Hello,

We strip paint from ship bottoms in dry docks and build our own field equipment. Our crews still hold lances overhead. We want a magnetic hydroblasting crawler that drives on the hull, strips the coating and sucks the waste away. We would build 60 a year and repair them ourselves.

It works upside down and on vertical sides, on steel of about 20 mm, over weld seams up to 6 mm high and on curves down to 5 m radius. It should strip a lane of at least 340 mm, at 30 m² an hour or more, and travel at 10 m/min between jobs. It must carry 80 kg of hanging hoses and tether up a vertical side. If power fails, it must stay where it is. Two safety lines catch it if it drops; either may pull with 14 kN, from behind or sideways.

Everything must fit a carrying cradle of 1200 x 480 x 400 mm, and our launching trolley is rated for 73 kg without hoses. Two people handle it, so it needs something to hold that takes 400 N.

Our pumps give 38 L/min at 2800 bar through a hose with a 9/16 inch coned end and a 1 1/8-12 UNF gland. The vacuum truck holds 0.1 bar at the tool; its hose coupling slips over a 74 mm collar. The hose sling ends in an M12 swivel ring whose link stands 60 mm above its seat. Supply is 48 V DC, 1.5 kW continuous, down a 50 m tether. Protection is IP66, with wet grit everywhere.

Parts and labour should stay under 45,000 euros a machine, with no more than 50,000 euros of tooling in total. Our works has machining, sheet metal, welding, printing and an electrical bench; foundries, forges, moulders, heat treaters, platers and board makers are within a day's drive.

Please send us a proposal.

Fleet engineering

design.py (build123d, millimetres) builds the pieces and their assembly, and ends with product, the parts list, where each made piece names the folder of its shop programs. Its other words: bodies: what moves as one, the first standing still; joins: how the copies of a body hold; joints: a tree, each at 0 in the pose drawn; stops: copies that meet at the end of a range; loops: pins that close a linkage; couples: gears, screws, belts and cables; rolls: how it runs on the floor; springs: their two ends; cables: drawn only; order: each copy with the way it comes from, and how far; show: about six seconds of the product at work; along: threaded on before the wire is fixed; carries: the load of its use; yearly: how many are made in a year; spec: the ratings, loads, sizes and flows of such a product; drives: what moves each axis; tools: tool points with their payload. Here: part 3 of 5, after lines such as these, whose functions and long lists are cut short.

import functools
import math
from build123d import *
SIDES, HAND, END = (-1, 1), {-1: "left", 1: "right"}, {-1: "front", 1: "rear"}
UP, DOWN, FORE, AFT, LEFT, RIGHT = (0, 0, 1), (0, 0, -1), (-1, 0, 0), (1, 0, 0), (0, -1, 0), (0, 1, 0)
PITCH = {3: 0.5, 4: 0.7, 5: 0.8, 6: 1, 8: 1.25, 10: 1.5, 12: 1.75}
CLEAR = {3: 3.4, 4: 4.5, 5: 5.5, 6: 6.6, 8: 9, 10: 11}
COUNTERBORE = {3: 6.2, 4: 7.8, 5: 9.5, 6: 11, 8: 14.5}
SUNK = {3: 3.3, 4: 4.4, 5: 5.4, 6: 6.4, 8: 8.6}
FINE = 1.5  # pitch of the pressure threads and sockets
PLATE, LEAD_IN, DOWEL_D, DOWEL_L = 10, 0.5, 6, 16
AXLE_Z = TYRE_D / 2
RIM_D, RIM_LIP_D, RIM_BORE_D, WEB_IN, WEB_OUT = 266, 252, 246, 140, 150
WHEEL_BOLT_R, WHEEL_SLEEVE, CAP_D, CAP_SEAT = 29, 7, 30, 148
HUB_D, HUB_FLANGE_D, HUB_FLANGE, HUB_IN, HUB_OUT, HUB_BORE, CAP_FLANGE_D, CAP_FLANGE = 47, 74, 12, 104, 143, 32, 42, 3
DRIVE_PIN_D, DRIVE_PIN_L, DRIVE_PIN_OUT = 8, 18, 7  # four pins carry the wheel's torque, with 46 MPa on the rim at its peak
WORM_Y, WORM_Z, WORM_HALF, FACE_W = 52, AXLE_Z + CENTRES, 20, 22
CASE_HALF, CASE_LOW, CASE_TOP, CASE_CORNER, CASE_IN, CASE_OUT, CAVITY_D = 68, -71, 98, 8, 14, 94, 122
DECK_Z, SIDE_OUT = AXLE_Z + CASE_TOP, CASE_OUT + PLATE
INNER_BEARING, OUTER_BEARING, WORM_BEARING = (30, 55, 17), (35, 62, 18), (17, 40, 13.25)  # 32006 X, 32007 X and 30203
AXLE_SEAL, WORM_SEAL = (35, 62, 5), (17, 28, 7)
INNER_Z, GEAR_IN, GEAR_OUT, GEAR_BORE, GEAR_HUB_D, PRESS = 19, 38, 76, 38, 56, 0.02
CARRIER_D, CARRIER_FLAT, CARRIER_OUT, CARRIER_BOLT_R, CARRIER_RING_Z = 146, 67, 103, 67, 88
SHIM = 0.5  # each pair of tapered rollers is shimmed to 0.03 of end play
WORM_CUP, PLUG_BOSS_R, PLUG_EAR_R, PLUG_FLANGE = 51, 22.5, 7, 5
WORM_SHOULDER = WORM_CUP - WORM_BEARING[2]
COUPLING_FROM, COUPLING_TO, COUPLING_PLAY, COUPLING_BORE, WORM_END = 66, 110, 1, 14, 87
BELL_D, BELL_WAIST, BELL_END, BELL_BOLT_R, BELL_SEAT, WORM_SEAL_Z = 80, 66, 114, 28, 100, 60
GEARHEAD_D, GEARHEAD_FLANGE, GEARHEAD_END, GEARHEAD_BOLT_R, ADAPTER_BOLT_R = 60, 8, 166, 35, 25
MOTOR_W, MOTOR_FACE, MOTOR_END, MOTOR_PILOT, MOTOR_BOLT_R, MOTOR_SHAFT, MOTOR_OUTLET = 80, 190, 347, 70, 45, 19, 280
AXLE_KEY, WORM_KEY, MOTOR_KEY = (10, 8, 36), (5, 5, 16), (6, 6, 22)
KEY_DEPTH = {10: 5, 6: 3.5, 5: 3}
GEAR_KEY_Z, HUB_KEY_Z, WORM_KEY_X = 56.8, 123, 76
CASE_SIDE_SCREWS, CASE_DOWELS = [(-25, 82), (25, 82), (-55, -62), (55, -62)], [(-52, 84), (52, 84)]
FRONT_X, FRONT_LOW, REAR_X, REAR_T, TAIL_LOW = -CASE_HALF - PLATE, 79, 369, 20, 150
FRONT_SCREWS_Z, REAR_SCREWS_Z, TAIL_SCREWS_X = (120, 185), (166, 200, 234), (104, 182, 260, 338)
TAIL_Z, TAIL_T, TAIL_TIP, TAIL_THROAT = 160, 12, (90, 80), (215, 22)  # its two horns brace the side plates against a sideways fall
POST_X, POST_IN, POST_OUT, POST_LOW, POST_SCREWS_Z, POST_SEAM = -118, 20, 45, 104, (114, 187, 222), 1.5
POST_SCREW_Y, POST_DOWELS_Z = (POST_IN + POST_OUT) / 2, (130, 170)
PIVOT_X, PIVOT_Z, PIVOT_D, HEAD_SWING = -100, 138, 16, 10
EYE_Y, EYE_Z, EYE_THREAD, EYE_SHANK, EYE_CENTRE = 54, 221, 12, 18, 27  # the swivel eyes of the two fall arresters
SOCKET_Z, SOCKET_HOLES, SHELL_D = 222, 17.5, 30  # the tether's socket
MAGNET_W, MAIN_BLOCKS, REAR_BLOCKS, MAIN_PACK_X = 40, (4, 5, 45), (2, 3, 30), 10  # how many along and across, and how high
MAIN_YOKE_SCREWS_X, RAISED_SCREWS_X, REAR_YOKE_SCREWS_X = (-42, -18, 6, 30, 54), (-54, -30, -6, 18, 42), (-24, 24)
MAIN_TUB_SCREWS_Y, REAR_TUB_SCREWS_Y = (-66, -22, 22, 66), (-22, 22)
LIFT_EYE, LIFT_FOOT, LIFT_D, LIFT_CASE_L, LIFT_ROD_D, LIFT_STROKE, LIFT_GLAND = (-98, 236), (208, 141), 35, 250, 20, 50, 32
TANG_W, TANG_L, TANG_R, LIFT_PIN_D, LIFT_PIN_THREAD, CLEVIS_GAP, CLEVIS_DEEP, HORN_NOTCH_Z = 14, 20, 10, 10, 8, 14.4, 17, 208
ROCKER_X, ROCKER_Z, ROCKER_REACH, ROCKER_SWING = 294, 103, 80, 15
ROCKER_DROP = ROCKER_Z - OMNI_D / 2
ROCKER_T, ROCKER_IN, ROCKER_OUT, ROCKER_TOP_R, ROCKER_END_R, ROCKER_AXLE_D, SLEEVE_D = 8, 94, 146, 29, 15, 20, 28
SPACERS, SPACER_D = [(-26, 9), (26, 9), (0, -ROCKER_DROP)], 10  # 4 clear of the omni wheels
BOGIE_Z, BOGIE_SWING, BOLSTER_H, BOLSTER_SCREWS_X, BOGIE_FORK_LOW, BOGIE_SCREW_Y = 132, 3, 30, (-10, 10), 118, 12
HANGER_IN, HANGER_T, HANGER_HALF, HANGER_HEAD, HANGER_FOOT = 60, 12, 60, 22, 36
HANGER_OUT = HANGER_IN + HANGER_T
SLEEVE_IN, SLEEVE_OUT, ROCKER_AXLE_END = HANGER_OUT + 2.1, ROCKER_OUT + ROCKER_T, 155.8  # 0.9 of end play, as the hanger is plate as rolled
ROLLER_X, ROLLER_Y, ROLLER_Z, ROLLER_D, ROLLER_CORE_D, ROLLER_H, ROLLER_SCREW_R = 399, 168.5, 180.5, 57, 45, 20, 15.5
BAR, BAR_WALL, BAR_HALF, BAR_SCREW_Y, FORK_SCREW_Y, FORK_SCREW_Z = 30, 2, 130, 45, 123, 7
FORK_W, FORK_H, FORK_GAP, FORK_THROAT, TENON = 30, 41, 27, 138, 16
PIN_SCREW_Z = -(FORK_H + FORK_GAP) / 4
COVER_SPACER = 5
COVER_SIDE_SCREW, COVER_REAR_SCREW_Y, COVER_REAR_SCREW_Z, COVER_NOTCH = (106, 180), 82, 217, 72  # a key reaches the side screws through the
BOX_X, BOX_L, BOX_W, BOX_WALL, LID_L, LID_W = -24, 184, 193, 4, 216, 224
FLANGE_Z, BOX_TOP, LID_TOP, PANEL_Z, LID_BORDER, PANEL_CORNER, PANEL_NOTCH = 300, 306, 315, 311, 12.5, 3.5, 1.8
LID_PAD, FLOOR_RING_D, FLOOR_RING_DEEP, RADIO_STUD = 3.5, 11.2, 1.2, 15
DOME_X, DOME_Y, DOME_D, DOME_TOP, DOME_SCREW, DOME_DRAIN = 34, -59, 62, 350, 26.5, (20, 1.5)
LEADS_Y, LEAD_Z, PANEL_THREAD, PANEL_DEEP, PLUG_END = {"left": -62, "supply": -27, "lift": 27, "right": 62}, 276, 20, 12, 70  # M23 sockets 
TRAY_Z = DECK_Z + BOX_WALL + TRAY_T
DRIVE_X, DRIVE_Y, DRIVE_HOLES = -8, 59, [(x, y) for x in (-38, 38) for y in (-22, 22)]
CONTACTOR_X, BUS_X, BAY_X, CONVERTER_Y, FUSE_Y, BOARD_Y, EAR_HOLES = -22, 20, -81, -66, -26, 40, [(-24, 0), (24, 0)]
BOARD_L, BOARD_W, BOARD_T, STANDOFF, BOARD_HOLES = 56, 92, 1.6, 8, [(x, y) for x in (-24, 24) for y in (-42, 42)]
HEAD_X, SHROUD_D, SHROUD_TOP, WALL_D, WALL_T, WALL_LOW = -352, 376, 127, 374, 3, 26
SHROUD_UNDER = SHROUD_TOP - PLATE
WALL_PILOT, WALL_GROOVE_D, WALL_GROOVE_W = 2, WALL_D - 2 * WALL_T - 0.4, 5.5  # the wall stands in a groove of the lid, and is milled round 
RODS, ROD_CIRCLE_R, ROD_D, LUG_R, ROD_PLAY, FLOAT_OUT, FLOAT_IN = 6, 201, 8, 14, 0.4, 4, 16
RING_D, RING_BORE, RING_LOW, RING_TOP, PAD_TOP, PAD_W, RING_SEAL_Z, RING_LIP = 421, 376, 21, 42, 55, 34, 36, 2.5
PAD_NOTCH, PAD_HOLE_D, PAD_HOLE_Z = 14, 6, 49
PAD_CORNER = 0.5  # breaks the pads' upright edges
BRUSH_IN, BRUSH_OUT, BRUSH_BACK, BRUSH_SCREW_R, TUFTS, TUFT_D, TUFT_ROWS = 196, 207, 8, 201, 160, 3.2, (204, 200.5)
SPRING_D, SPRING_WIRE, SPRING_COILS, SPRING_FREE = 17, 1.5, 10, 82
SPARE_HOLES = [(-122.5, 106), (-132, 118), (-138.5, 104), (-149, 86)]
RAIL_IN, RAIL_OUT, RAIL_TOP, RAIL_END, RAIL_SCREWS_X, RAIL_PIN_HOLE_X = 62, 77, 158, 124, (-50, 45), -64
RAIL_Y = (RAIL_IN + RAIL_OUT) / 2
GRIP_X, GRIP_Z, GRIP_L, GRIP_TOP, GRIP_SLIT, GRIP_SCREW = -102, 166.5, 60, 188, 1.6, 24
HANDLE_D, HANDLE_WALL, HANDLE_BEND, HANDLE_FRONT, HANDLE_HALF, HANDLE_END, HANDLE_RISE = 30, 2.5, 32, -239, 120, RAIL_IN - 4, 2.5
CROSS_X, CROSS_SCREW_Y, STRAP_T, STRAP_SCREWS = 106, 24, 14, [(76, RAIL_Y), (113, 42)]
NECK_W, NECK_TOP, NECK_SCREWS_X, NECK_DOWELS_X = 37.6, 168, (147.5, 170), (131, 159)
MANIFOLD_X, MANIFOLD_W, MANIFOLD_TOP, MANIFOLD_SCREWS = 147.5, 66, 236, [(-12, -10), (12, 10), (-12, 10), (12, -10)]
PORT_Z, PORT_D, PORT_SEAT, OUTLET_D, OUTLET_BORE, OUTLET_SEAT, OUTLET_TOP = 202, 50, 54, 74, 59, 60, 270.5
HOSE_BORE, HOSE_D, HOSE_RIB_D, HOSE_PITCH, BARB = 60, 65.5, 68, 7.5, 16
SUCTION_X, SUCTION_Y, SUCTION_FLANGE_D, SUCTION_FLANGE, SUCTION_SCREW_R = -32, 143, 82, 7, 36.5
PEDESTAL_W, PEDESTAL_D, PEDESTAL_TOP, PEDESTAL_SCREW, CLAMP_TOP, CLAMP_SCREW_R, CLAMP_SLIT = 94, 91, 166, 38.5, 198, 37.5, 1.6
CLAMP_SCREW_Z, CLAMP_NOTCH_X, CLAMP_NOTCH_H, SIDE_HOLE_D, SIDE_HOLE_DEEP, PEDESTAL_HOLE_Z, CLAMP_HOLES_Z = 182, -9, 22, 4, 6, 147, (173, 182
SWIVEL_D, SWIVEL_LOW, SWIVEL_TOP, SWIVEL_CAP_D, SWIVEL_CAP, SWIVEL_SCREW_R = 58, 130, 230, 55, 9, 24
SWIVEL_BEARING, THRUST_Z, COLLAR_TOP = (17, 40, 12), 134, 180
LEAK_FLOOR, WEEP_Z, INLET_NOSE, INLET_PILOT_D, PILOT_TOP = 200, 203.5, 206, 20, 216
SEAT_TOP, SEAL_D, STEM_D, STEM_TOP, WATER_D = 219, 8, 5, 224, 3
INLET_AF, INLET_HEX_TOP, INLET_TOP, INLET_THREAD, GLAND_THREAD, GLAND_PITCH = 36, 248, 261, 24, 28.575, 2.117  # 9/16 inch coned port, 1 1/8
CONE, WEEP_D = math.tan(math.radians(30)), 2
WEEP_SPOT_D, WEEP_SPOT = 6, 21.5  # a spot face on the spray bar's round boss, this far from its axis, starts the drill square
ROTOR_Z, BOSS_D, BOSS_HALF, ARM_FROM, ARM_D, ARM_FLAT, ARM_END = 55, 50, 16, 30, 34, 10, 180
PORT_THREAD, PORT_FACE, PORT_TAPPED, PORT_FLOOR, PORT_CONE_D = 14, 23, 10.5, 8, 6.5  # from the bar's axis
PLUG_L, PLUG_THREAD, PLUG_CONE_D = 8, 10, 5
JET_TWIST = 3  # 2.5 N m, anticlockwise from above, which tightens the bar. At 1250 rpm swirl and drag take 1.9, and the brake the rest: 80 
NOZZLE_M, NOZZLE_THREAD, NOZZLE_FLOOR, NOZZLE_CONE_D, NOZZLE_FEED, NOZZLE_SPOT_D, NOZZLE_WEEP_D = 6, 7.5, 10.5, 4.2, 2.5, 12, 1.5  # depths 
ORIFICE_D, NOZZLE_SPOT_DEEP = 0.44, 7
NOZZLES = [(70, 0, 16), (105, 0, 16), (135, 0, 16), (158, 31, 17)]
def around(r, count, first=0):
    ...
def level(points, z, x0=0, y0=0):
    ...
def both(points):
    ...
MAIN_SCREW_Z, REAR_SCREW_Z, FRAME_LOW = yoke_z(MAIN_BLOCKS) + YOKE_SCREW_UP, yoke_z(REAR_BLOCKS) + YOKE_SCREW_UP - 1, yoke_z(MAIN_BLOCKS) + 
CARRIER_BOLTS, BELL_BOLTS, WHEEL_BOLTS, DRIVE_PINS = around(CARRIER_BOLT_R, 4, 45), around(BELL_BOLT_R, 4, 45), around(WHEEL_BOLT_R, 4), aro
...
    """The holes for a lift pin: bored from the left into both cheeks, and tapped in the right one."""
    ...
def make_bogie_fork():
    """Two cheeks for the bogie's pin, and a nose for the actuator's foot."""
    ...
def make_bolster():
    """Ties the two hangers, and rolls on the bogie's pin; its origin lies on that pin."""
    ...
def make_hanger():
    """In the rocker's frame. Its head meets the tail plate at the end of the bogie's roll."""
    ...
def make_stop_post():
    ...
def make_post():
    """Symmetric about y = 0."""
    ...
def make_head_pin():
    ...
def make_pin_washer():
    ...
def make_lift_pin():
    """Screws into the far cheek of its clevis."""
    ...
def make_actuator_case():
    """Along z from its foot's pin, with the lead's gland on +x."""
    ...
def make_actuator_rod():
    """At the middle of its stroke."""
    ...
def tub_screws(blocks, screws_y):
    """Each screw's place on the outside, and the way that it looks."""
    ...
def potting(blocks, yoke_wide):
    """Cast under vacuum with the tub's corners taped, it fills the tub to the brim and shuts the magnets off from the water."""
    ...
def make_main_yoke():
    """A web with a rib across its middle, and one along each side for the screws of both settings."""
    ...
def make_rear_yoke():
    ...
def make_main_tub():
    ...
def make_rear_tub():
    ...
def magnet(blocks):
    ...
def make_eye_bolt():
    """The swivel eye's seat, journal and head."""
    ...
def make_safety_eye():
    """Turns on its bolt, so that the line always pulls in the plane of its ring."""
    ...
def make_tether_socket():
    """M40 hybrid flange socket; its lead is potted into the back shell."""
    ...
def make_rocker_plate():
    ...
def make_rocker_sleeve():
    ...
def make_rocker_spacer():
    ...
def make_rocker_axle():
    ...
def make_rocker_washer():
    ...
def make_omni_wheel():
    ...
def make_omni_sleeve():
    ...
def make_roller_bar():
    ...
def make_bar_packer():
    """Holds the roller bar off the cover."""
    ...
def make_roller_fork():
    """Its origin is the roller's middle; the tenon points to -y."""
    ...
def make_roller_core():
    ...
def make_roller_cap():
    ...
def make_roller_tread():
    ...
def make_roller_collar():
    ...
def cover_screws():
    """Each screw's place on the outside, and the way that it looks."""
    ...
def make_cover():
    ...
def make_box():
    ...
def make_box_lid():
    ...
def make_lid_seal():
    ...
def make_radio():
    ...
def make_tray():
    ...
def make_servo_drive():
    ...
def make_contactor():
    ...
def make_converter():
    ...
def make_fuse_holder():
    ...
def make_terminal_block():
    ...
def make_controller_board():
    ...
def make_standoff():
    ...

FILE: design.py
def make_panel_socket():
    """M23 hybrid."""
    with BuildPart() as socket:
        hexagon(25, 0, 4)
        turned([(0, -PANEL_DEEP), (PANEL_THREAD, -PANEL_DEEP, 0.8), (PANEL_THREAD, 10), (23, 10), (23, 22), (18, 22), (18, 10), (0, 10)])
    return socket.part


def make_lead_plug():
    """M23 hybrid."""
    return lathe_piece([(0, 10), (17.8, 10), (17.8, 22.2), (23, 22.2), (23, 13), (27, 13), (27, 34), (24, 34), (24, PLUG_END - 8), (17, PLUG_END), (0, PLUG_END)])


# ================================================================ head
def make_shroud_lid():
    with BuildPart() as lid:
        with BuildSketch(Plane.XY.offset(SHROUD_UNDER)) as sketch:
            Circle(SHROUD_D / 2)
            with PolarLocations(ROD_CIRCLE_R - LUG_R, RODS, 30):
                SlotOverall(4 * LUG_R, 2 * LUG_R)
            fillet([v for v in sketch.vertices() if abs(math.hypot(v.X, v.Y) - SHROUD_D / 2) < 0.01 and abs(v.Y) > 1], 4)
        extrude(amount=PLATE)
        with BuildSketch(Plane.XY.offset(SHROUD_UNDER)):
            Circle(WALL_GROOVE_D / 2 + WALL_GROOVE_W)
            Circle(WALL_GROOVE_D / 2, mode=Mode.SUBTRACT)
        extrude(amount=WALL_PILOT, mode=Mode.SUBTRACT)
        through = lambda points, d: drill(level(points, SHROUD_TOP), UP, d, PLATE)
        through([(0, 0)], SWIVEL_D + 0.6)
        through(both([(SUCTION_X, SUCTION_Y)]), PORT_D + 4)
        through(ROD_PLACES, ROD_D + 2)
        lead_in(level(ROD_PLACES, SHROUD_TOP), UP, ROD_D + 2)
        through(both([(x, RAIL_Y) for x in RAIL_SCREWS_X]), 6)
        through([(x, 0) for x in NECK_DOWELS_X], DOWEL_D)
        through(PEDESTAL_SCREWS + both(SPARE_HOLES), 5)
        through(both([(SUCTION_X + x, SUCTION_Y + y) for x, y in SUCTION_SCREWS]), CLEAR[4])
        through(FRAME_SCREWS, CLEAR[6])
        through([(x, 0) for x in NECK_SCREWS_X], CLEAR[8])
    return lid.part

def make_shroud_wall():
    return tube(WALL_D - 2 * WALL_T, WALL_D, WALL_LOW, SHROUD_UNDER + WALL_PILOT)


def brush_back(play=0):
    with BuildSketch(Plane.XY.offset(RING_LOW), mode=Mode.PRIVATE) as back:
        Circle(BRUSH_OUT + play)
        Circle(BRUSH_IN - play, mode=Mode.SUBTRACT)
    return back.sketch


def pad_holes():
    """In the back of each screw's notch: grit is flushed from above the seal through these."""
    return side_holes(2 * BRUSH_SCREW_R - PAD_NOTCH + 2, [PAD_HOLE_Z], around(1, RODS))


def make_skirt_ring():
    with BuildPart() as ring:
        turned(SKIRT_RING)
        with BuildSketch(Plane.XY.offset(RING_TOP + RING_LIP)) as gaps:
            Circle(RING_D / 2 + 1)
            with PolarLocations(ROD_CIRCLE_R, 2 * RODS):
                Rectangle(40, PAD_W, mode=Mode.SUBTRACT)
            with PolarLocations(BRUSH_SCREW_R + PAD_NOTCH / 2, RODS):
                SlotOverall(2 * PAD_NOTCH, PAD_NOTCH)
        extrude(amount=PAD_TOP - RING_TOP, mode=Mode.SUBTRACT)
        with BuildSketch(Plane.XY.offset(RING_TOP)) as beside_lip:
            add(gaps.sketch_local)
            Circle(RING_BORE / 2 + RING_LIP, mode=Mode.SUBTRACT)
            fillet([v for v in beside_lip.vertices() if math.hypot(v.X, v.Y) < RING_BORE / 2 + RING_LIP + 0.01], 6.5)
        extrude(amount=RING_LIP, mode=Mode.SUBTRACT)
        fillet([e for e in ring.edges().filter_by(Axis.Z) if e.center().Z > RING_TOP and math.hypot(e.center().X, e.center().Y) > RING_D / 2 - 0.01], PAD_CORNER)
        extrude(brush_back(0.2), BRUSH_BACK, dir=UP, mode=Mode.SUBTRACT)
        tap(level(ROD_PLACES, PAD_TOP), UP, 6, 14)
        for place, way in pad_holes():
            drill([place], way, PAD_HOLE_D, PAD_NOTCH)
        drill(level(BRUSH_SCREWS, RING_TOP), UP, CLEAR[4], RING_TOP - RING_LOW - BRUSH_BACK)
    return ring.part


def make_brush():
    tufts = [p for k, r in enumerate(TUFT_ROWS) for p in around(r, TUFTS, 180 * k / TUFTS)]
    with BuildPart() as brush:
        extrude(brush_back(), BRUSH_BACK, dir=UP)
        drill(level(BRUSH_SCREWS, RING_LOW + BRUSH_BACK), UP, 4, BRUSH_BACK - 0.4)
        rod(TUFT_D, 0, RING_LOW, tufts)
    return brush.part


def make_guide_rod():
    with BuildPart() as piece:
        turned(GUIDE_ROD)
        for s in SIDES:
            block(s * 5, s * 7, -7, 7, ROD_SHOULDER - 16, ROD_SHOULDER - 6, Mode.SUBTRACT)  # spanner flats
    return piece.part


def make_skirt_spring():
    return tube(SPRING_D - 2 * SPRING_WIRE, SPRING_D, 0, SHROUD_UNDER - PAD_TOP)


def make_rail():
    """Symmetric about y = 0; its front end is the lower half of the handle's clamp."""
    half, seat = (RAIL_OUT - RAIL_IN) / 2, GRIP_Z - GRIP_SLIT / 2
    with BuildPart() as rail:
        block(GRIP_X - GRIP_L / 2, RAIL_END, -half, half, SHROUD_TOP, RAIL_TOP)
        block(GRIP_X - GRIP_L / 2, GRIP_X + GRIP_L / 2, -half, half, RAIL_TOP, seat)
        fillet([e for e in rail.edges().filter_by(Axis.Y) if abs(e.center().Z - RAIL_TOP) < 0.01 and e.center().X < 0], 5.5)
        drill([(GRIP_X, half, GRIP_Z)], RIGHT, HANDLE_D, 2 * half)
        counterbore([(x, 0, RAIL_TOP) for x in RAIL_SCREWS_X], UP, 6, RAIL_TOP - SHROUD_TOP, 10)
        tap([(GRIP_X + s * GRIP_SCREW, 0, seat) for s in SIDES], UP, 4, 12)
        tap([(STRAP_SCREWS[0][0], 0, RAIL_TOP)], UP, 4, 10)
        drill([(RAIL_PIN_HOLE_X, 0, RAIL_TOP)], UP, 2.5, 6)
        tap([(GRIP_X, 0, SHROUD_TOP)], DOWN, 6, 12)
    return rail.part


def make_handle_cap():
    half, low = (RAIL_OUT - RAIL_IN) / 2, GRIP_Z + GRIP_SLIT / 2
    with BuildPart() as cap:
        block(-GRIP_L / 2, GRIP_L / 2, -half, half, low, GRIP_TOP)
        drill([(0, half, GRIP_Z)], RIGHT, HANDLE_D, 2 * half)
        counterbore([(s * GRIP_SCREW, 0, GRIP_TOP) for s in SIDES], UP, 4, GRIP_TOP - low, 6)
        drill([(0, 0, GRIP_TOP)], UP, 5, GRIP_TOP - GRIP_Z)
    return cap.part


def handle_holes():
    """The caps' set screws stand in these as pegs."""
    way = Vector(UP).rotate(Axis.Y, -HANDLE_RISE)
    return [(Vector(0, s * RAIL_Y, 0) + way * HANDLE_D / 2, way) for s in SIDES]


def make_handle():
    half = [(0, HANDLE_END), (0, HANDLE_HALF), (HANDLE_FRONT - GRIP_X, HANDLE_HALF)]
    with BuildPart() as handle:
        with BuildLine() as path:
            FilletPolyline(*level([(x, -y) for x, y in half] + half[::-1], 0), radius=HANDLE_BEND)
        with BuildSketch(Plane((0, -HANDLE_END, 0), z_dir=LEFT)):
            Circle(HANDLE_D / 2)
            Circle(HANDLE_D / 2 - HANDLE_WALL, mode=Mode.SUBTRACT)
        sweep(path=path.line)
        for place, way in handle_holes():
            drill([place], way, 5.2, 2 * HANDLE_WALL)
    return handle.part


def make_handle_plug():
    bore = HANDLE_D - 2 * HANDLE_WALL
    return lathe_piece([(0, -10), (bore + 0.08, -10, 1), (bore + 0.08, 0), (HANDLE_D - 2, 0), (HANDLE_D - 2, 1, 0.5), (0, 1)])


def make_cross_bar():
    with BuildPart() as bar:
        block(CROSS_X, RAIL_END, -RAIL_IN + 0.1, RAIL_IN - 0.1, SHROUD_TOP, RAIL_TOP)
        tap(level(both([STRAP_SCREWS[1], (STRAP_SCREWS[1][0], 10)]), RAIL_TOP), UP, 4, 10)
        drill(level(FRAME_SCREWS[1::2], RAIL_TOP), UP, COUNTERBORE[6], SUNK[6])
        tap(level(FRAME_SCREWS[1::2], SHROUD_TOP), DOWN, 6, 12)
    return bar.part


def make_right_strap():
    """Ties a rail to the cross bar."""
    tip, leg = MANIFOLD_W / 2 + 1, CROSS_X - 3
    with BuildPart() as strap:
        with BuildSketch(Plane.XY.offset(RAIL_TOP)) as sketch:
            Polygon((62, RAIL_IN), (leg, RAIL_IN), (leg, tip), (RAIL_END, tip), (RAIL_END, RAIL_IN), (RAIL_END - 15, RAIL_OUT), (62, RAIL_OUT), align=None)
            fillet([v for v in sketch.vertices() if abs(v.X - leg) < 0.01], 6.5)
        extrude(amount=STRAP_T)
        counterbore(level(STRAP_SCREWS, RAIL_TOP + STRAP_T), UP, 4, STRAP_T, 6)
    return strap.part


def make_left_strap():
    return mirror(make_right_strap(), Plane.XZ)


def make_neck():
    """Its two rear pads meet the front plate at the ends of the head's swing."""
    pivot, reach = Vector(PIVOT_X - HEAD_X, PIVOT_Z), FRONT_X - PIVOT_X
    pad = lambda s, along: tuple(pivot + Vector(reach, s * along).rotate(Axis.Z, s * HEAD_SWING))[:2]
    low, high, (eye, top) = pad(-1, 32), pad(1, HORN_NOTCH_Z - PIVOT_Z + 4), (LIFT_EYE[0] - HEAD_X, LIFT_EYE[1])
    with BuildPart() as neck:
        with BuildSketch(Plane.XZ) as sketch:
            Polygon((RAIL_END, SHROUD_TOP), (202, SHROUD_TOP), (237, low[1]), low, pad(-1, 12), pad(1, 12), high, (eye + TANG_R, top), (eye - TANG_R, top), (eye - TANG_R, top - 8), (234, 175), (217, NECK_TOP), (RAIL_END, NECK_TOP), align=None)
            fillet([v for v in sketch.vertices() if 200 < v.X < eye and v.Y < top or abs(v.Y - high[1]) < 0.01], 9)
            with Locations((eye, top)):
                Circle(TANG_R)
        extrude(amount=NECK_W / 2, both=True)
        block(eye - 2 * TANG_R, eye + 2 * TANG_R, -CLEVIS_IN, CLEVIS_IN, top - CLEVIS_DEEP, top + TANG_R, Mode.SUBTRACT)
        clevis(eye, top)
        drill([(pivot.X, NECK_W / 2, PIVOT_Z)], RIGHT, PIVOT_D + 2, NECK_W)
        for s in SIDES:
            lead_in([(pivot.X, s * NECK_W / 2, PIVOT_Z)], (0, s, 0), PIVOT_D + 2)
        tap([(x, 0, SHROUD_TOP) for x in NECK_SCREWS_X], DOWN, 8, 17)
        dowel_holes([(x, 0, SHROUD_TOP) for x in NECK_DOWELS_X], DOWN)
        counterbore(level(MANIFOLD_SCREWS, SHROUD_TOP, MANIFOLD_X), DOWN, 4, NECK_TOP - SHROUD_TOP, 23)
    return neck.part


def make_manifold():
    half, floor = MANIFOLD_W / 2, PORT_Z - PORT_D / 2 - 1
    with BuildPart() as manifold:
        with BuildSketch(Plane.XY.offset(NECK_TOP)):
            RectangleRounded(MANIFOLD_W, MANIFOLD_W, 1.5)
        extrude(amount=MANIFOLD_TOP - NECK_TOP)
        drill([(0, 0, MANIFOLD_TOP)], UP, PORT_D, MANIFOLD_TOP - floor)
        drill([(0, 0, MANIFOLD_TOP)], UP, OUTLET_SEAT, 6.2)
        drill([(0, half, PORT_Z)], RIGHT, PORT_D - 2, MANIFOLD_W)
        for s in SIDES:
            drill([(0, s * half, PORT_Z)], (0, s, 0), PORT_SEAT, 6.2)
        drill(level(MANIFOLD_SCREWS, NECK_TOP), DOWN, 4, floor - NECK_TOP)
        tap(level(both([(-28.5, 28.5), (28.5, 28.5)]), MANIFOLD_TOP), UP, 4, 7)
    return manifold.part


def make_outlet():
    """A lug at its rear takes the catch of the suction hose's coupling."""
    with BuildPart() as outlet:
        turned(OUTLET)
        with BuildSketch(Plane.XY.offset(OUTLET_TOP)):
            with BuildSketch(mode=Mode.PRIVATE) as top:
                Circle(OUTLET_D / 2)
                with Locations((OUTLET_D / 2, 0)):
                    Rectangle(12, 17)
                fillet([v for v in top.vertices() if v.X > 0 and abs(v.Y) > 1], 2.6)
            Circle(OUTLET_D)
            add(top.sketch, mode=Mode.SUBTRACT)
        extrude(amount=-6, mode=Mode.SUBTRACT)
    return outlet.part


def make_port_spigot():
    return lathe_piece(PORT_SPIGOT)


def make_suction_spigot():
    with BuildPart() as spigot:
        turned(SUCTION_SPIGOT)
        drill(level(SUCTION_SCREWS, 0), DOWN, 4, SUCTION_FLANGE)
    return spigot.part


@functools.cache
def make_right_hose():
    # Wire-ribbed, with a plain cuff at each end; the wire's turns are rings
    start, end = Vector(SUCTION_X, SUCTION_Y, SHROUD_TOP + SUCTION_FLANGE), Vector(MANIFOLD_X, MANIFOLD_W / 2 + PORT_COLLAR, PORT_Z)
    a, b = start + Vector(UP) * (BARB + 1), end + Vector(RIGHT) * (BARB + 1)
    bow = Edge.make_bezier(a, a + Vector(UP) * 52, (9, 158, 291), (105, 142, 199), b + Vector(RIGHT) * 54, b)
    ribs = round(bow.length / HOSE_PITCH)
    seams = [Vector(RIGHT)]  # carried along the bow without twist
    for k in range(ribs):
        tangent = bow.tangent_at((k + 0.5) / ribs)
        seams.append(seams[-1] - tangent * seams[-1].dot(tangent))
    across = lambda s: Plane(bow.position_at(s), x_dir=seams[min(int(s * ribs) + 1, ribs)].cross(bow.tangent_at(s)), z_dir=bow.tangent_at(s))
    first, last = across(0).offset(-BARB - 1), across(1).offset(BARB + 1)
    outside = [(across((k + 0.5 + step) / ribs), d) for k in range(ribs) for step, d in ((-0.4, HOSE_D), (0, HOSE_RIB_D), (0.4, HOSE_D))]
    inside = [(across(1 - k / ribs), HOSE_BORE) for k in range(ribs + 1)]
    rows = [(first, HOSE_D), (across(0), HOSE_D), *outside, (across(1), HOSE_D), (last, HOSE_D), (last, HOSE_BORE), *inside, (first, HOSE_BORE)]
    circles = [Edge.make_circle(d / 2, plane) for plane, d in rows]
    with BuildPart() as hose:
        add(Solid(Shell([Face.make_surface_from_curves(p, q) for p, q in zip(circles, circles[1:] + circles[:1])])))
    return hose.part


def make_left_hose():
    return mirror(make_right_hose(), Plane.XZ)


def make_hose_clip():
    return tube(HOSE_D, HOSE_D + 2, 3, 12)


def side_holes(d, heights, ways=DIAGONALS):
    """Places on a round wall, each with the way that it looks."""
    return [((x * d / 2, y * d / 2, z), (x, y, 0)) for x, y in ways for z in heights]


def make_pedestal():
    """The swivel's body stands on a ledge in its bore."""
    with BuildPart() as pedestal:
        with BuildSketch(Plane.XY.offset(SHROUD_TOP)):
            RectangleRounded(PEDESTAL_W, PEDESTAL_W, 7)
        extrude(amount=PLATE)
        rod(PEDESTAL_D, SHROUD_TOP, PEDESTAL_TOP)
        rod(SWIVEL_D + 0.1, SWIVEL_LOW, PEDESTAL_TOP, mode=Mode.SUBTRACT)
        rod(SWIVEL_CAP_D + 0.5, SHROUD_TOP, SWIVEL_LOW, mode=Mode.SUBTRACT)
        lead_in([(0, 0, PEDESTAL_TOP)], UP, SWIVEL_D + 0.1, 1)
        counterbore(level(PEDESTAL_SCREWS, SHROUD_TOP + PLATE), UP, 5, PLATE)
        tap(level(CLAMP_SCREWS, PEDESTAL_TOP), UP, 5, 12)
        for place, way in side_holes(PEDESTAL_D, [PEDESTAL_HOLE_Z]):
            pointed_hole(place, way, SIDE_HOLE_D, SIDE_HOLE_DEEP)
    return pedestal.part


def clamp_half(s):
    with BuildPart() as half:
        rod(PEDESTAL_D, PEDESTAL_TOP, CLAMP_TOP)
        rod(SWIVEL_D - 0.03, PEDESTAL_TOP, CLAMP_TOP, mode=Mode.SUBTRACT)
        split(bisect_by=Plane((s * CLAMP_SLIT / 2, 0, 0), z_dir=(s, 0, 0)))
        counterbore(level([p for p in CLAMP_SCREWS if p[0] * s > 0], CLAMP_TOP), UP, 5, CLAMP_TOP - PEDESTAL_TOP)
    return half.part


def make_front_clamp():
    with BuildPart() as clamp:
        add(clamp_half(-1))
        with BuildSketch(Plane.YZ.offset(CLAMP_NOTCH_X)):
            with Locations(*[(s * (CLAMP_SCREW_R + 5), CLAMP_SCREW_Z - 1) for s in SIDES]):
                RectangleRounded(22, CLAMP_NOTCH_H, 3.5)
        extrude(amount=-PEDESTAL_D / 2, mode=Mode.SUBTRACT)
        drill([(CLAMP_NOTCH_X, s * CLAMP_SCREW_R, CLAMP_SCREW_Z) for s in SIDES], FORE, CLEAR[5], -CLAMP_NOTCH_X)
        drill([(-PEDESTAL_D / 2, 0, CLAMP_SCREW_Z)], FORE, 6.6, PEDESTAL_D / 2)
    return clamp.part


def make_rear_clamp():
    with BuildPart() as clamp:
        add(clamp_half(1))
        tap([(CLAMP_SLIT / 2, s * CLAMP_SCREW_R, CLAMP_SCREW_Z) for s in SIDES], FORE, 5, 13)
        for place, way in side_holes(PEDESTAL_D, CLAMP_HOLES_Z, DIAGONALS[::3]):
            pointed_hole(place, way, SIDE_HOLE_D, SIDE_HOLE_DEEP / 2)
    return clamp.part


def make_swivel_body():
    with BuildPart() as body:
        turned(SWIVEL_BODY)
        tap(level(SWIVEL_SCREWS, SWIVEL_LOW), DOWN, 4, 10)
        drill(level(SPANNER_HOLES, SWIVEL_TOP), UP, 3, 4)
        for place, way in side_holes(SWIVEL_D, [WEEP_Z]):
            drill([place], way, 3, SWIVEL_D / 2)
    return body.part


def make_swivel_cover():
    with BuildPart() as cover:
        turned(SWIVEL_COVER)
        drill(level(SWIVEL_SCREWS, SWIVEL_LOW), UP, CLEAR[4], SWIVEL_CAP)
    return cover.part


def make_swivel_shaft():
    with BuildPart() as shaft:
        turned(SWIVEL_SHAFT)
        for s in SIDES:
            block(s * 7, s * 10, -10, 10, 94, 106, Mode.SUBTRACT)  # spanner flats
    return shaft.part


def make_brake_sleeve():
    return lathe_piece(BRAKE_SLEEVE)


def make_seal_seat():
    """Screws into the inlet, behind the pressure seal."""
    wide, deep = SEAT_SLOT
    with BuildPart() as seat:
        turned(SEAL_SEAT)
        block(-PORT_THREAD, PORT_THREAD, -wide / 2, wide / 2, SEAT_LOW, SEAT_LOW + deep, Mode.SUBTRACT)
    return seat.part


def make_inlet():
    """Its ground pilot is centred by a bore that is cut with the bearings' seat."""
    with BuildPart() as inlet:
        turned(INLET)
        with BuildSketch(Plane.XY.offset(SWIVEL_TOP)):
            Circle(INLET_AF)
            RegularPolygon(INLET_AF / 2, 6, major_radius=False, mode=Mode.SUBTRACT)
        extrude(amount=INLET_HEX_TOP - SWIVEL_TOP, mode=Mode.SUBTRACT)
        drill([(0, INLET_AF / 2, INLET_PORT_Z + WEEP_D)], RIGHT, WEEP_D, INLET_AF / 2)
    return inlet.part


def make_plug_seal():
    return lathe_piece(PLUG_SEAL)


def nozzle_place(radius, lean, face, s=1):
    """The middle of its spot face, on one arm of the bar, which lies along z with its nozzles looking to +x."""
    way = Vector(AFT).rotate(Axis.Y, -s * lean).rotate(Axis.Z, -s * JET_TWIST)
    return Vector(0, 0, s * radius) + way * face, way


def nozzle_seat(d):
    """How deep under the spot face the seat's cone is this wide."""
    return NOZZLE_FLOOR + (NOZZLE_CONE_D - d) / 2 / CONE


def nozzle_weeps():
    """Place and way of each, on an arm's flat, between thread and cone."""
    spots = [place - way * (NOZZLE_FLOOR - 1) for place, way in (nozzle_place(*nozzle, s) for s in SIDES for nozzle in NOZZLES)]
    return [((p.X, ARM_FLAT, p.Z), RIGHT) for p in spots]


def bar_weeps():
    """Place, way and depth of the weep holes of the shaft's port and both plugs."""
    return [((-(PORT_FLOOR + PORT_TAPPED) / 2, WEEP_SPOT, 0), RIGHT, WEEP_SPOT), *[((-ARM_FLAT, 0, s * (PLUG_FLOOR + WEEP_D)), FORE, ARM_FLAT) for s in SIDES]]


def make_spray_bar():
    """Both arms are one piece, so that the jets' angles are drilled and not set. They are deep below their bore, for the nozzles' threads and cones."""
    with BuildPart() as bar:
        turned(SPRAY_BAR)
        block(-BOSS_D, -PORT_FACE, -BOSS_D, BOSS_D, -ARM_FROM, ARM_FROM, Mode.SUBTRACT)
        for d, floor in ((PORT_THREAD, PORT_TAPPED), (PORT_THREAD - FINE, PORT_FLOOR), (WATER_D + 0.5, -2)):
            drill([(-PORT_FACE, 0, 0)], FORE, d, PORT_FACE - floor)
        lead_in([(-PORT_FLOOR, 0, 0)], FORE, WATER_D, (PORT_CONE_D - WATER_D) / 2 / CONE, 30)
        for s in SIDES:
            block(-ARM_D, -ARM_FLAT, -ARM_D, ARM_D, s * ARM_FROM, s * ARM_END, Mode.SUBTRACT)
            for k in SIDES:
                block(-ARM_D, ARM_D, k * ARM_FLAT, k * ARM_D, s * ARM_FROM, s * ARM_END, Mode.SUBTRACT)
            tap([(0, 0, s * ARM_END)], (0, 0, s), 8, PLUG_THREAD)
            lead_in([(0, 0, s * PLUG_FLOOR)], (0, 0, s), WATER_D, (PLUG_CONE_D - WATER_D) / 2 / CONE, 30)
            for radius, lean, face in NOZZLES:
                place, way = nozzle_place(radius, lean, face, s)
                drill([place], -way, NOZZLE_SPOT_D, NOZZLE_SPOT_DEEP)
                for d, depth in ((NOZZLE_M, NOZZLE_THREAD + 1.5), (NOZZLE_M - PITCH[NOZZLE_M], NOZZLE_FLOOR), (NOZZLE_FEED, face)):
                    drill([place], way, d, depth)
                lead_in([place - way * NOZZLE_FLOOR], way, NOZZLE_FEED, nozzle_seat(NOZZLE_FEED) - NOZZLE_FLOOR, 30)
        for place, way in nozzle_weeps():
            drill([place], way, NOZZLE_WEEP_D, ARM_FLAT)
        drill([bar_weeps()[0][0]], LEFT, WEEP_SPOT_D, BOSS_D / 2 - WEEP_SPOT)
        for place, way, depth in bar_weeps():
            drill([place], way, WEEP_D, depth)
    return bar.part


def make_nozzle():
    """Its cone seats with the head still 1 clear of the spot face."""
    with BuildPart() as nozzle:
        hexagon(7, 1, 4)
        rod(3, 1, 4, mode=Mode.SUBTRACT)
        turned([(NOZZLE_FEED, -nozzle_seat(3)), (3, -nozzle_seat(3)), (4.6, -nozzle_seat(4.6)), (4.6, -NOZZLE_THREAD), (NOZZLE_M, -NOZZLE_THREAD, 0.4), (NOZZLE_M, 3), (ORIFICE_D, 3), (ORIFICE_D, 2), (NOZZLE_FEED, 0)])
    return nozzle.part


# ================================================================ standard parts
def tube(bore, d, z0, z1):
    return lathe_piece([(bore, z0), (d, z0), (d, z1), (bore, z1)])


def hexagon(across, z0, z1, mode=Mode.ADD):
    extrude(outline_on(Plane.XY.offset(z0), around(across / math.sqrt(3), 6)), z1 - z0, dir=UP, mode=mode)


HEADS = {3: (5.5, 2.5, 2), 4: (7, 3, 2.5), 5: (8.5, 4, 3), 6: (10, 5, 4), 8: (13, 6, 5)}  # cap head; key of cap screws; key of the others


@functools.cache
def cap_screw(m, length):
    d, key, _ = HEADS[m]
    with BuildPart() as screw:
        turned([(0, -length), (m, -length, min(0.12 * m, 0.6)), (m, 0), (d, 0), (d, m, 0.1 * m), (0, m)])
        hexagon(key, 0.45 * m, m, Mode.SUBTRACT)
    return screw.part


@functools.cache
def sunk_screw(m, length):
    with BuildPart() as screw:
        turned([(0, -length), (m, -length, 0.1 * m), (m, -0.62 * m), (2.24 * m, 0), (0, 0)])
        hexagon(HEADS[m][2], -0.44 * m, 0, Mode.SUBTRACT)
    return screw.part


@functools.cache
def button_screw(m, length):
    with BuildPart() as screw:
        turned([(0, -length), (m, -length, 0.12 * m), (m, 0), (1.9 * m, 0), (1.9 * m, 0.08 * m), (1.7 * m, 0.25 * m), (1.3 * m, 0.44 * m), (0.78 * m, 0.55 * m), (0, 0.55 * m)])
        hexagon(HEADS[m][2], 0.22 * m, m, Mode.SUBTRACT)
    return screw.part


@functools.cache
def set_screw(m, length):
    with BuildPart() as screw:
        turned([(0, -length), (m, -length, 0.6), (m, 0), (0, 0)])
        hexagon(m / 2, -0.45 * m, 0, Mode.SUBTRACT)
    return screw.part


def hex_bolt(m, length, across, high):
    with BuildPart() as bolt:
        hexagon(across, 0, high)
        turned([(0, -length), (m, -length, 0.6), (m, 0), (0, 0)])
    return bolt.part


def shim(bore, d):
    return tube(bore, d, 0, SHIM)


def nut(m, across, high, locking=0):
    with BuildPart() as piece:
        hexagon(across, 0, high)
        if locking:
            turned([(0, high), (0.94 * across, high), (0.8 * across, high + locking), (0, high + locking)])
        rod(m, 0, high + locking, mode=Mode.SUBTRACT)
    return piece.part


def dowel(d, length):
    return lathe_piece([(0, 0), (d, 0, 0.1 * d), (d, length, 0.1 * d), (0, length)])


def key(size, shaft):
    """Lies in its seat on +x of a shaft along z."""
    with BuildPart() as piece:
        with BuildSketch(Plane((shaft / 2 - KEY_DEPTH[size[0]], 0, 0), x_dir=UP, z_dir=AFT)):
            SlotOverall(size[2], size[0])
        extrude(amount=size[1])
    return piece.part


def taper_rings(size):
    """Cone and cup; the cone's back face is at z = 0, the cup's at the top."""
    bore, d, width = size
    big, small = bore + 0.58 * (d - bore), bore + 0.4 * (d - bore)
    return lathe_piece([(bore, 0, 0.5), (big, 0), (small, width), (bore, width, 0.3)]), lathe_piece([(big + 0.2, 0), (d, 0, 0.3), (d, width, 0.5), (small + 0.2, width)])


def ball_rings(size):
    """Inner ring, with the balls as a ridge, and outer ring."""
    bore, d, width = size
    land, ridge = bore + 0.35 * (d - bore), bore + 0.7 * (d - bore)
    track = lambda play: [(land + play, 0), (land + play, 0.2 * width), (ridge + play, width / 2), (land + play, 0.8 * width), (land + play, width)]
    return lathe_piece([(bore, 0, 0.5), *track(0), (bore, width, 0.5)]), lathe_piece([(d, 0, 0.5), (d, width, 0.5), *track(0.2)[::-1]])


def lip_seal(size):
    bore, d, width = size
    return lathe_piece([(bore, 0), (d, 0, 0.4), (d, width, 0.4), (d - 3, width), (d - 3, 2), (bore + 3, 2), (bore + 3, width - 1), (bore, width - 1)])


def flanged_bush(bore, d, length, flange, thick):
    """The flange stands on z = 0; the sleeve is sold oversize for its seat."""
    return lathe_piece([(bore, thick - length), (d + 0.06, thick - length, 0.3), (d + 0.06, 0), (flange, 0), (flange, thick), (bore, thick)])


def o_ring(bore, cord):
    with BuildPart() as ring:
        Torus((bore + cord) / 2, cord / 2)
    return ring.part


# ================================================================ places
def axle(s):
    return Plane((0, 0, AXLE_Z), x_dir=(-s, 0, 0), z_dir=(0, s, 0)).location


def shaft(s):
    """The axle's frame with x, the keys' side, up."""
    return axle(s) * Rot(0, 0, 90)


def drive(s):
    """Along the worm, z to the rear and y up."""
    return Plane((0, s * WORM_Y, WORM_Z), x_dir=RIGHT, z_dir=AFT).location


def worm(s):
    return drive(s) * Rot(0, 0, -90)


def rocker(s):
    return Pos(ROCKER_X, 0, ROCKER_Z - AXLE_Z) * axle(s)


def omni(s, k):
    return Pos(k * ROCKER_REACH, 0, -ROCKER_DROP) * rocker(s)


def roller(s):
    return Pos(ROLLER_X, s * ROLLER_Y, ROLLER_Z) * Rot(0, 0, 90 - 90 * s)


def arm(s):
    """The spray bar's frame, with z along one arm and x down."""
    return HEAD * Pos(0, 0, ROTOR_Z) * Rot(0, 0, 90 - 90 * s) * Rot(0, 90, 0)


def lead(name):
    return at((BOX_X + BOX_L / 2, LEADS_Y[name], LEAD_Z), AFT)


def safety_eye(s):
    return Plane((REAR_X, s * EYE_Y, EYE_Z), x_dir=RIGHT, z_dir=AFT).location


def pivot_ends(reach, pivots):
    """Both ends of these pins, looking outward."""
    return [pivot * at((0, 0, s * reach), (0, 0, s)) for pivot in pivots for s in SIDES]


def magnets(blocks, first):
    """The places in every second row of a pack."""
    along, across, _ = blocks
    return [Pos((i - (along - 1) / 2) * MAGNET_W, (k - (across - 1) / 2) * MAGNET_W) for k in range(first, across, 2) for i in range(along)]


def port(s):
    return HEAD * at((MANIFOLD_X, s * MANIFOLD_W / 2, PORT_Z), (0, s, 0))


def suction(s):
    """The left spigot is turned so that its screws mirror the right one's."""
    return HEAD * Pos(SUCTION_X, s * SUCTION_Y, SHROUD_TOP) * Rot(0, 0, 57 * (s - 1))


HEAD, FLIP = Pos(HEAD_X, 0, 0), Rot(180, 0, 0)
PAIRS = [(s, k) for s in SIDES for k in SIDES]
MAIN_PACK, REAR_PACK = Pos(MAIN_PACK_X, 0, 0), Pos(ROCKER_X, 0, 0)

TUB_SCREWS = [pack * at(*screw) for pack, blocks, row in ((MAIN_PACK, MAIN_BLOCKS, MAIN_TUB_SCREWS_Y), (REAR_PACK, REAR_BLOCKS, REAR_TUB_SCREWS_Y)) for screw in tub_screws(blocks, row)]
PLATE_SCREWS, TAIL_SCREWS = [(FRONT_X + PLATE / 2, z) for z in FRONT_SCREWS_Z], [(x, TAIL_Z + TAIL_T / 2) for x in TAIL_SCREWS_X]
NOZZLE_PLACES = [arm(s) * at(*nozzle_place(*nozzle)) for s in SIDES for nozzle in NOZZLES]
LIFT_PINS = [(x, 0, z) for x, z in (LIFT_EYE, LIFT_FOOT)]
LIFT_WAY = (Vector(LIFT_PINS[0]) - Vector(LIFT_PINS[1])).normalized()
LIFT = Plane(LIFT_PINS[1], x_dir=Vector(RIGHT).cross(LIFT_WAY), z_dir=LIFT_WAY).location
PIVOTS = [at((PIVOT_X, 0, PIVOT_Z), RIGHT), at((ROCKER_X, 0, BOGIE_Z), AFT)]  # of the head and of the bogie
UNITS = {"left drive": Pos(DRIVE_X, -DRIVE_Y, TRAY_Z), "right drive": Pos(DRIVE_X, DRIVE_Y, TRAY_Z), "contactor": Pos(CONTACTOR_X, 0, TRAY_Z),
         "converter": Pos(BAY_X, CONVERTER_Y, TRAY_Z), "fuse": Pos(BAY_X, FUSE_Y, TRAY_Z), "bus": Pos(BUS_X, 0, TRAY_Z) * Rot(0, 0, 90)}

if __name__ == "__main__":
    inner_cone, inner_cup = taper_rings(INNER_BEARING)
    outer_cone, outer_cup = taper_rings(OUTER_BEARING)
    small_cone, small_cup = taper_rings(WORM_BEARING)
    swivel_cone, swivel_cup = ball_rings(SWIVEL_BEARING)
    worm_bearings = [drive(s) * place for s in SIDES for place in (Pos(0, 0, -WORM_SHOULDER) * FLIP, Pos(0, 0, WORM_SHOULDER))]
    swivel_bearings = [HEAD * Pos(0, 0, z) for z in (COLLAR_TOP, COLLAR_LOW - SWIVEL_BEARING[2], THRUST_Z)]
    twin_keys = lambda z: [shaft(s) * Pos(0, 0, z) * Rot(0, 0, turn) for s in SIDES for turn in (0, 180)]
    roller_bearings = [roller(s) * Pos(0, 0, z) for s in SIDES for z in (-7, 0)]
    small_seal, pivot_bush = lip_seal(WORM_SEAL), flanged_bush(PIVOT_D + 0.04, PIVOT_D + 2, 17, 24, 1)
    copies_of = lambda piece, places: [place * piece for place in places]
    on_both = lambda piece, frame, place=Pos(): copies_of(piece, [frame(s) * place for s in SIDES])
    screws_on = lambda piece, frame, points, way=UP: copies_of(piece, [frame(s) * at(p, way) for s in SIDES for p in points])
    assembly = Compound(children=[
        *on_both(make_gear_housing(), axle),  # Gear housing
        *on_both(make_bearing_carrier(), axle),  # Bearing carrier
        *on_both(make_axle_shim(), axle, Pos(0, 0, CASE_OUT)),  # Axle shim
        *screws_on(make_vent_plug(), axle, level(OIL_PORTS[:1], CARRIER_OUT)),  # Vent plug
        *screws_on(make_oil_plug(), axle, level(OIL_PORTS[1:], CARRIER_OUT)),  # Oil plug
        *on_both(o_ring(118, 2.5), axle, Pos(0, 0, CARRIER_RING_Z)),  # Carrier O-ring
        *on_both(lip_seal(AXLE_SEAL), axle, Pos(0, 0, AXLE_SEAL_Z + AXLE_SEAL[2]) * FLIP),  # Axle seal
        *screws_on(cap_screw(6, 20), axle, level(CARRIER_BOLTS, CARRIER_OUT)),  # Carrier screw
        *on_both(inner_cone, axle, Pos(0, 0, INNER_TOP) * FLIP),  # Axle bearing cone
        *on_both(inner_cup, axle, Pos(0, 0, INNER_TOP) * FLIP),  # Axle bearing cup
        *on_both(outer_cone, axle, Pos(0, 0, GEAR_OUT)),  # Outer bearing cone
        *on_both(outer_cup, axle, Pos(0, 0, GEAR_OUT)),  # Outer bearing cup
        *on_both(make_axle_shaft(), shaft),  # Axle shaft
        *copies_of(key(AXLE_KEY, GEAR_BORE), twin_keys(GEAR_KEY_Z)),  # Gear key
        *on_both(make_worm_wheel(), shaft),  # Worm wheel
        *copies_of(key(AXLE_KEY, HUB_BORE), twin_keys(HUB_KEY_Z)),  # Hub key
        *on_both(make_hub(), shaft),  # Hub
        *screws_on(dowel(DRIVE_PIN_D, DRIVE_PIN_L), axle, level(DRIVE_PINS, WEB_IN + DRIVE_PIN_OUT - DRIVE_PIN_L)),  # Drive pin
        *on_both(make_hub_cap(), shaft),  # Hub cap
        *on_both(cap_screw(8, 20), shaft, Pos(0, 0, CAP_SEAT)),  # Hub screw
        *on_both(make_rim(), axle),  # Rim
        *on_both(make_tyre(), lambda s: Pos(0, s * TYRE_MIDDLE, 0) * axle(-1)),  # Tyre
        *screws_on(tube(6.4, 10, 0, WHEEL_SLEEVE), axle, level(WHEEL_BOLTS, WEB_OUT)),  # Wheel sleeve
        *screws_on(cap_screw(6, 30), axle, level(WHEEL_BOLTS, WEB_OUT + WHEEL_SLEEVE)),  # Wheel screw
        *on_both(make_worm(), worm),  # Worm
        *copies_of(small_cone, worm_bearings),  # Worm bearing cone
        *copies_of(small_cup, worm_bearings),  # Worm bearing cup
        *on_both(make_worm_plug(), drive, FLIP),  # Worm plug
        *screws_on(sunk_screw(5, 12), drive, level(PLUG_SCREWS, -CASE_HALF), DOWN),  # Plug screw
        *on_both(shim(32, 39.8), drive, Pos(0, 0, -WORM_CUP - SHIM)),  # Worm shim
        *screws_on(o_ring(36.8, 2), drive, [(0, 0, -SMALL_RING_Z), (0, 0, SMALL_RING_Z)]),  # Worm O-ring
        *on_both(make_motor_bell(), drive),  # Motor bell
        *on_both(small_seal, drive, Pos(0, 0, WORM_SEAL_Z) * FLIP),  # Worm seal
        *screws_on(cap_screw(5, 40), drive, level(BELL_BOLTS, BELL_SEAT)),  # Bell screw
        *on_both(key(WORM_KEY, COUPLING_BORE), worm, Pos(0, 0, WORM_KEY_X)),  # Worm key
        *on_both(make_coupling(), worm),  # Coupling
        *on_both(make_gearhead_case(), drive),  # Gearhead case
        *on_both(make_gearhead_output(), worm),  # Gearhead output
        *on_both(make_gearhead_input(), drive),  # Gearhead input
        *screws_on(cap_screw(5, 16), drive, level(GEARHEAD_BOLTS, BELL_END + GEARHEAD_FLANGE)),  # Gearhead screw
        *on_both(make_motor_adapter(), drive),  # Motor adapter
        *screws_on(cap_screw(5, 20), drive, level(ADAPTER_BOLTS, MOTOR_FACE - 12)),  # Adapter screw
        *on_both(make_motor(), drive),  # Motor
        *on_both(make_motor_rotor(), drive),  # Motor rotor
        *screws_on(cap_screw(6, 20), drive, level(MOTOR_BOLTS, MOTOR_FACE + PLATE)),  # Motor screw
        *copies_of(make_side_plate(), [Pos(0, y, 0) * axle(-1) for y in (0, CASE_OUT + SIDE_OUT)]),  # Side plate
        *screws_on(cap_screw(8, 20), axle, level(CASE_SIDE_SCREWS, SIDE_OUT)),  # Housing screw
        *screws_on(dowel(DOWEL_D, DOWEL_L), axle, level(CASE_DOWELS, CASE_OUT - DOWEL_L / 2)),  # Housing dowel
        *copies_of(button_screw(5, 20), [at((x, s * SIDE_OUT, z), (0, s, 0)) for s in SIDES for x, z in PLATE_SCREWS]),  # Plate screw
        *copies_of(button_screw(6, 20), [at((x, s * SIDE_OUT, z), (0, s, 0)) for s in SIDES for x, z in TAIL_SCREWS]),  # Tail screw
        Pos() * make_front_plate(),  # Front plate-1
        *screws_on(sunk_screw(5, 18), drive, level(BELL_BOLTS, FRONT_X), DOWN),  # Front screw
        Pos() * make_hose_lug(),  # Hose lug-1
        *copies_of(cap_screw(8, 40), [at(p, AFT) for p in LUG_SCREWS]),  # Lug screw
        *on_both(make_post(), lambda s: Pos(0, s * POST_SCREW_Y, 0)),  # Post
        *copies_of(cap_screw(6, 40), [at((POST_X + 9, s * POST_SCREW_Y, z), FORE) for s in SIDES for z in POST_SCREWS_Z]),  # Post screw
        *copies_of(dowel(DOWEL_D, DOWEL_L), [at((FRONT_X - DOWEL_L / 2, s * POST_SCREW_Y, z), AFT) for s in SIDES for z in POST_DOWELS_Z]),  # Post dowel
        PIVOTS[0] * make_head_pin(),  # Head pin-1
        PIVOTS[1] * make_head_pin(),  # Bogie pin-1
        *copies_of(make_pin_washer(), pivot_ends(PIN_END, PIVOTS)),  # Pin washer
        *copies_of(cap_screw(6, 16), pivot_ends(PIN_END + 3, PIVOTS)),  # Pin screw
        LIFT * make_actuator_case(),  # Actuator case-1
        LIFT * make_actuator_rod(),  # Actuator rod-1
        *copies_of(make_lift_pin(), [at(p, RIGHT) for p in LIFT_PINS]),  # Lift pin
        Pos() * make_tail_plate(),  # Tail plate-1
        Pos() * make_bogie_fork(),  # Bogie fork-1
        *copies_of(cap_screw(6, 25), map(Pos, level(BOGIE_SCREWS, TAIL_Z + TAIL_T))),  # Bogie screw
        *copies_of(dowel(DOWEL_D, DOWEL_L), map(Pos, level(BOGIE_DOWELS, TAIL_Z - DOWEL_L / 2))),  # Bogie dowel
        Pos(ROCKER_X, 0, BOGIE_Z) * make_bolster(),  # Bolster-1
        *copies_of(pivot_bush, pivot_ends(NECK_W / 2, PIVOTS[1:])),  # Bolster bush
        Pos() * make_rear_plate(),  # Rear plate-1
        *copies_of(cap_screw(8, 25), [at((REAR_X - REAR_T / 2, s * SIDE_OUT, z), (0, s, 0)) for s in SIDES for z in REAR_SCREWS_Z]),  # Rear screw
        *on_both(make_eye_bolt(), safety_eye),  # Eye bolt
        *on_both(make_safety_eye(), safety_eye),  # Safety eye
        at((REAR_X, 0, SOCKET_Z), AFT) * make_tether_socket(),  # Tether socket-1
        *copies_of(cap_screw(4, 12), [Pos(4, 0, 0) * at(p, AFT) for p in SOCKET_SCREWS]),  # Socket screw
        MAIN_PACK * make_main_yoke(),  # Main yoke-1
        MAIN_PACK * make_main_tub(),  # Main tub-1
        REAR_PACK * make_rear_yoke(),  # Rear yoke-1
        REAR_PACK * make_rear_tub(),  # Rear tub-1
        *copies_of(magnet(MAIN_BLOCKS), [MAIN_PACK * p for p in magnets(MAIN_BLOCKS, 0)]),  # Pole magnet
        *copies_of(magnet(MAIN_BLOCKS), [MAIN_PACK * p for p in magnets(MAIN_BLOCKS, 1)]),  # Middle magnet
        *copies_of(magnet(REAR_BLOCKS), [REAR_PACK * p for p in magnets(REAR_BLOCKS, 0)]),  # Rear pole magnet
        *copies_of(magnet(REAR_BLOCKS), [REAR_PACK * p for p in magnets(REAR_BLOCKS, 1)]),  # Rear middle magnet
        MAIN_PACK * potting(MAIN_BLOCKS, CASE_OUT),  # Main potting-1
        REAR_PACK * potting(REAR_BLOCKS, HANGER_IN),  # Rear potting-1
        *copies_of(button_screw(4, 10), TUB_SCREWS),  # Tub screw
        *copies_of(cap_screw(6, 20), [at((x, s * SIDE_OUT, MAIN_SCREW_Z), (0, s, 0)) for s in SIDES for x in MAIN_YOKE_SCREWS_X]),  # Main yoke screw
        *screws_on(cap_screw(6, 20), rocker, [(x, REAR_SCREW_Z - ROCKER_Z, HANGER_OUT) for x in REAR_YOKE_SCREWS_X]),  # Rear yoke screw
        *on_both(make_hanger(), rocker),  # Hanger
        *screws_on(cap_screw(8, 25), rocker, level(BOLSTER_SCREWS, HANGER_OUT)),  # Hanger screw
        *screws_on(make_stop_post(), rocker, level(STOP_POSTS, 0)),  # Stop post
        *screws_on(cap_screw(8, 25), rocker, level(STOP_POSTS, HANGER_IN), DOWN),  # Stop screw
        rocker(1) * make_rocker_axle(),  # Rocker axle-1
        *on_both(make_rocker_washer(), rocker, Pos(0, 0, ROCKER_AXLE_END)),  # Rocker washer
        *on_both(cap_screw(8, 16), rocker, Pos(0, 0, ROCKER_AXLE_END + 3)),  # Rocker screw
        *copies_of(make_rocker_plate(), [rocker(s) * Pos(0, 0, z) for s in SIDES for z in (ROCKER_IN - ROCKER_T, ROCKER_OUT)]),  # Rocker plate
        *on_both(make_rocker_sleeve(), rocker),  # Rocker sleeve
        *copies_of(flanged_bush(20.04, 23, 16.5, 30, 1.5), [rocker(s) * p for s in SIDES for p in (Pos(0, 0, SLEEVE_IN) * FLIP, Pos(0, 0, SLEEVE_OUT))]),  # Rocker bush
        *screws_on(make_rocker_spacer(), rocker, level(SPACERS, 0)),  # Rocker spacer
        *copies_of(cap_screw(4, 16), [rocker(s) * at(p, way) for s in SIDES for z, way in ((ROCKER_IN - ROCKER_T, DOWN), (SLEEVE_OUT, UP)) for p in level(SPACERS, z)]),  # Spacer screw
        *copies_of(make_omni_wheel(), [omni(s, k) * Pos(0, 0, (ROCKER_IN + ROCKER_OUT) / 2) for s, k in PAIRS]),  # Omni wheel
        *copies_of(make_omni_sleeve(), [omni(s, k) * Pos(0, 0, (ROCKER_IN + ROCKER_OUT) / 2) for s, k in PAIRS]),  # Omni sleeve
        *copies_of(hex_bolt(10, 80, 16, 6.4), [omni(s, k) * Pos(0, 0, SLEEVE_OUT) for s, k in PAIRS]),  # Omni bolt
        *copies_of(nut(10, 16, 8.4, 3), [omni(s, k) * Pos(0, 0, ROCKER_IN - ROCKER_T) * FLIP for s, k in PAIRS]),  # Omni nut
        Pos(REAR_X, 0, ROLLER_Z) * make_bar_packer(),  # Bar packer-1
        Pos(ROLLER_X, 0, ROLLER_Z) * make_roller_bar(),  # Roller bar-1
        *on_both(cap_screw(8, 30), lambda s: at((ROLLER_X - BAR / 2 + BAR_WALL, s * BAR_SCREW_Y, ROLLER_Z), AFT)),  # Bar screw
        *on_both(make_roller_fork(), roller),  # Roller fork
        *copies_of(button_screw(4, 10), [at((ROLLER_X + w * BAR / 2, s * FORK_SCREW_Y, ROLLER_Z + k * FORK_SCREW_Z), (w, 0, 0)) for s, k in PAIRS for w in SIDES]),  # Fork screw
        *on_both(dowel(8, 40), roller, Pos(0, 0, -FORK_H / 2)),  # Roller pin
        *on_both(set_screw(4, 10), roller, at((-14, 0, PIN_SCREW_Z), FORE)),  # Roller set screw
        *screws_on(make_roller_collar(), roller, [(0, 0, -FORK_GAP / 2), (0, 0, 7)]),  # Roller collar
        *copies_of(tube(8, 12.5, 0, 7), roller_bearings),  # Roller bearing inner
        *copies_of(tube(12.9, 22, 0, 7), roller_bearings),  # Roller bearing outer
        *on_both(make_roller_core(), roller),  # Roller core
        *on_both(make_roller_cap(), roller),  # Roller cap
        *screws_on(button_screw(3, 8), roller, level(ROLLER_SCREWS, ROLLER_H / 2)),  # Roller screw
        *on_both(make_roller_tread(), roller),  # Roller tread
        Pos() * make_cover(),  # Cover-1
        *on_both(tube(5.3, 9, 0, COVER_SPACER), lambda s: at((COVER_SIDE_SCREW[0], s * SIDE_OUT, COVER_SIDE_SCREW[1]), (0, s, 0))),  # Cover spacer
        *copies_of(button_screw(5, 16), [at(*screw) for screw in cover_screws()[:2]]),  # Cover side screw
        *copies_of(button_screw(5, 12), [at(*screw) for screw in cover_screws()[2:]]),  # Cover rear screw
        Pos(BOX_X, 0, 0) * make_box(),  # Box-1
        *copies_of(o_ring(8, 1.5), map(Pos, level(BOX_SCREWS, DECK_Z + FLOOR_RING_DEEP / 2))),  # Floor O-ring
        Pos() * make_tray(),  # Tray-1
        *copies_of(cap_screw(6, 20), map(Pos, level(BOX_SCREWS, TRAY_Z))),  # Box screw
        *copies_of(make_panel_socket(), map(lead, LEADS_Y)),  # Panel socket
        *copies_of(make_lead_plug(), map(lead, LEADS_Y)),  # Lead plug
        *copies_of(nut(PANEL_THREAD, 24, 3.5), [lead(name) * Pos(0, 0, -BOX_WALL) * FLIP for name in LEADS_Y]),  # Socket nut
        *on_both(make_servo_drive(), lambda s: UNITS[f"{HAND[s]} drive"]),  # Servo drive
        UNITS["contactor"] * make_contactor(),  # Contactor-1
        UNITS["converter"] * make_converter(),  # Converter-1
        UNITS["fuse"] * make_fuse_holder(),  # Fuse holder-1
        UNITS["bus"] * make_terminal_block(),  # Terminal block-1
        *copies_of(cap_screw(3, 8), map(Pos, level(DEVICE_SCREWS, TRAY_Z + 3))),  # Device screw
        *copies_of(make_standoff(), map(Pos, level(BOARD_SCREWS, TRAY_Z))),  # Standoff
        Pos(BAY_X, BOARD_Y, TRAY_Z + STANDOFF) * make_controller_board(),  # Controller board-1
        *copies_of(cap_screw(3, 6), map(Pos, level(BOARD_SCREWS, TRAY_Z + STANDOFF + BOARD_T))),  # Board screw
        Pos(BOX_X, 0, 0) * make_lid_seal(),  # Lid seal-1
        Pos(BOX_X, 0, 0) * make_box_lid(),  # Box lid-1
        *copies_of(cap_screw(3, 10), map(Pos, level(LID_SCREWS, LID_TOP - 4, BOX_X))),  # Lid screw
        Pos(DOME_X, DOME_Y, PANEL_Z) * make_radio(),  # Radio-1
        Pos(DOME_X, DOME_Y, PANEL_Z + 0.75) * o_ring(19, 2),  # Radio O-ring-1
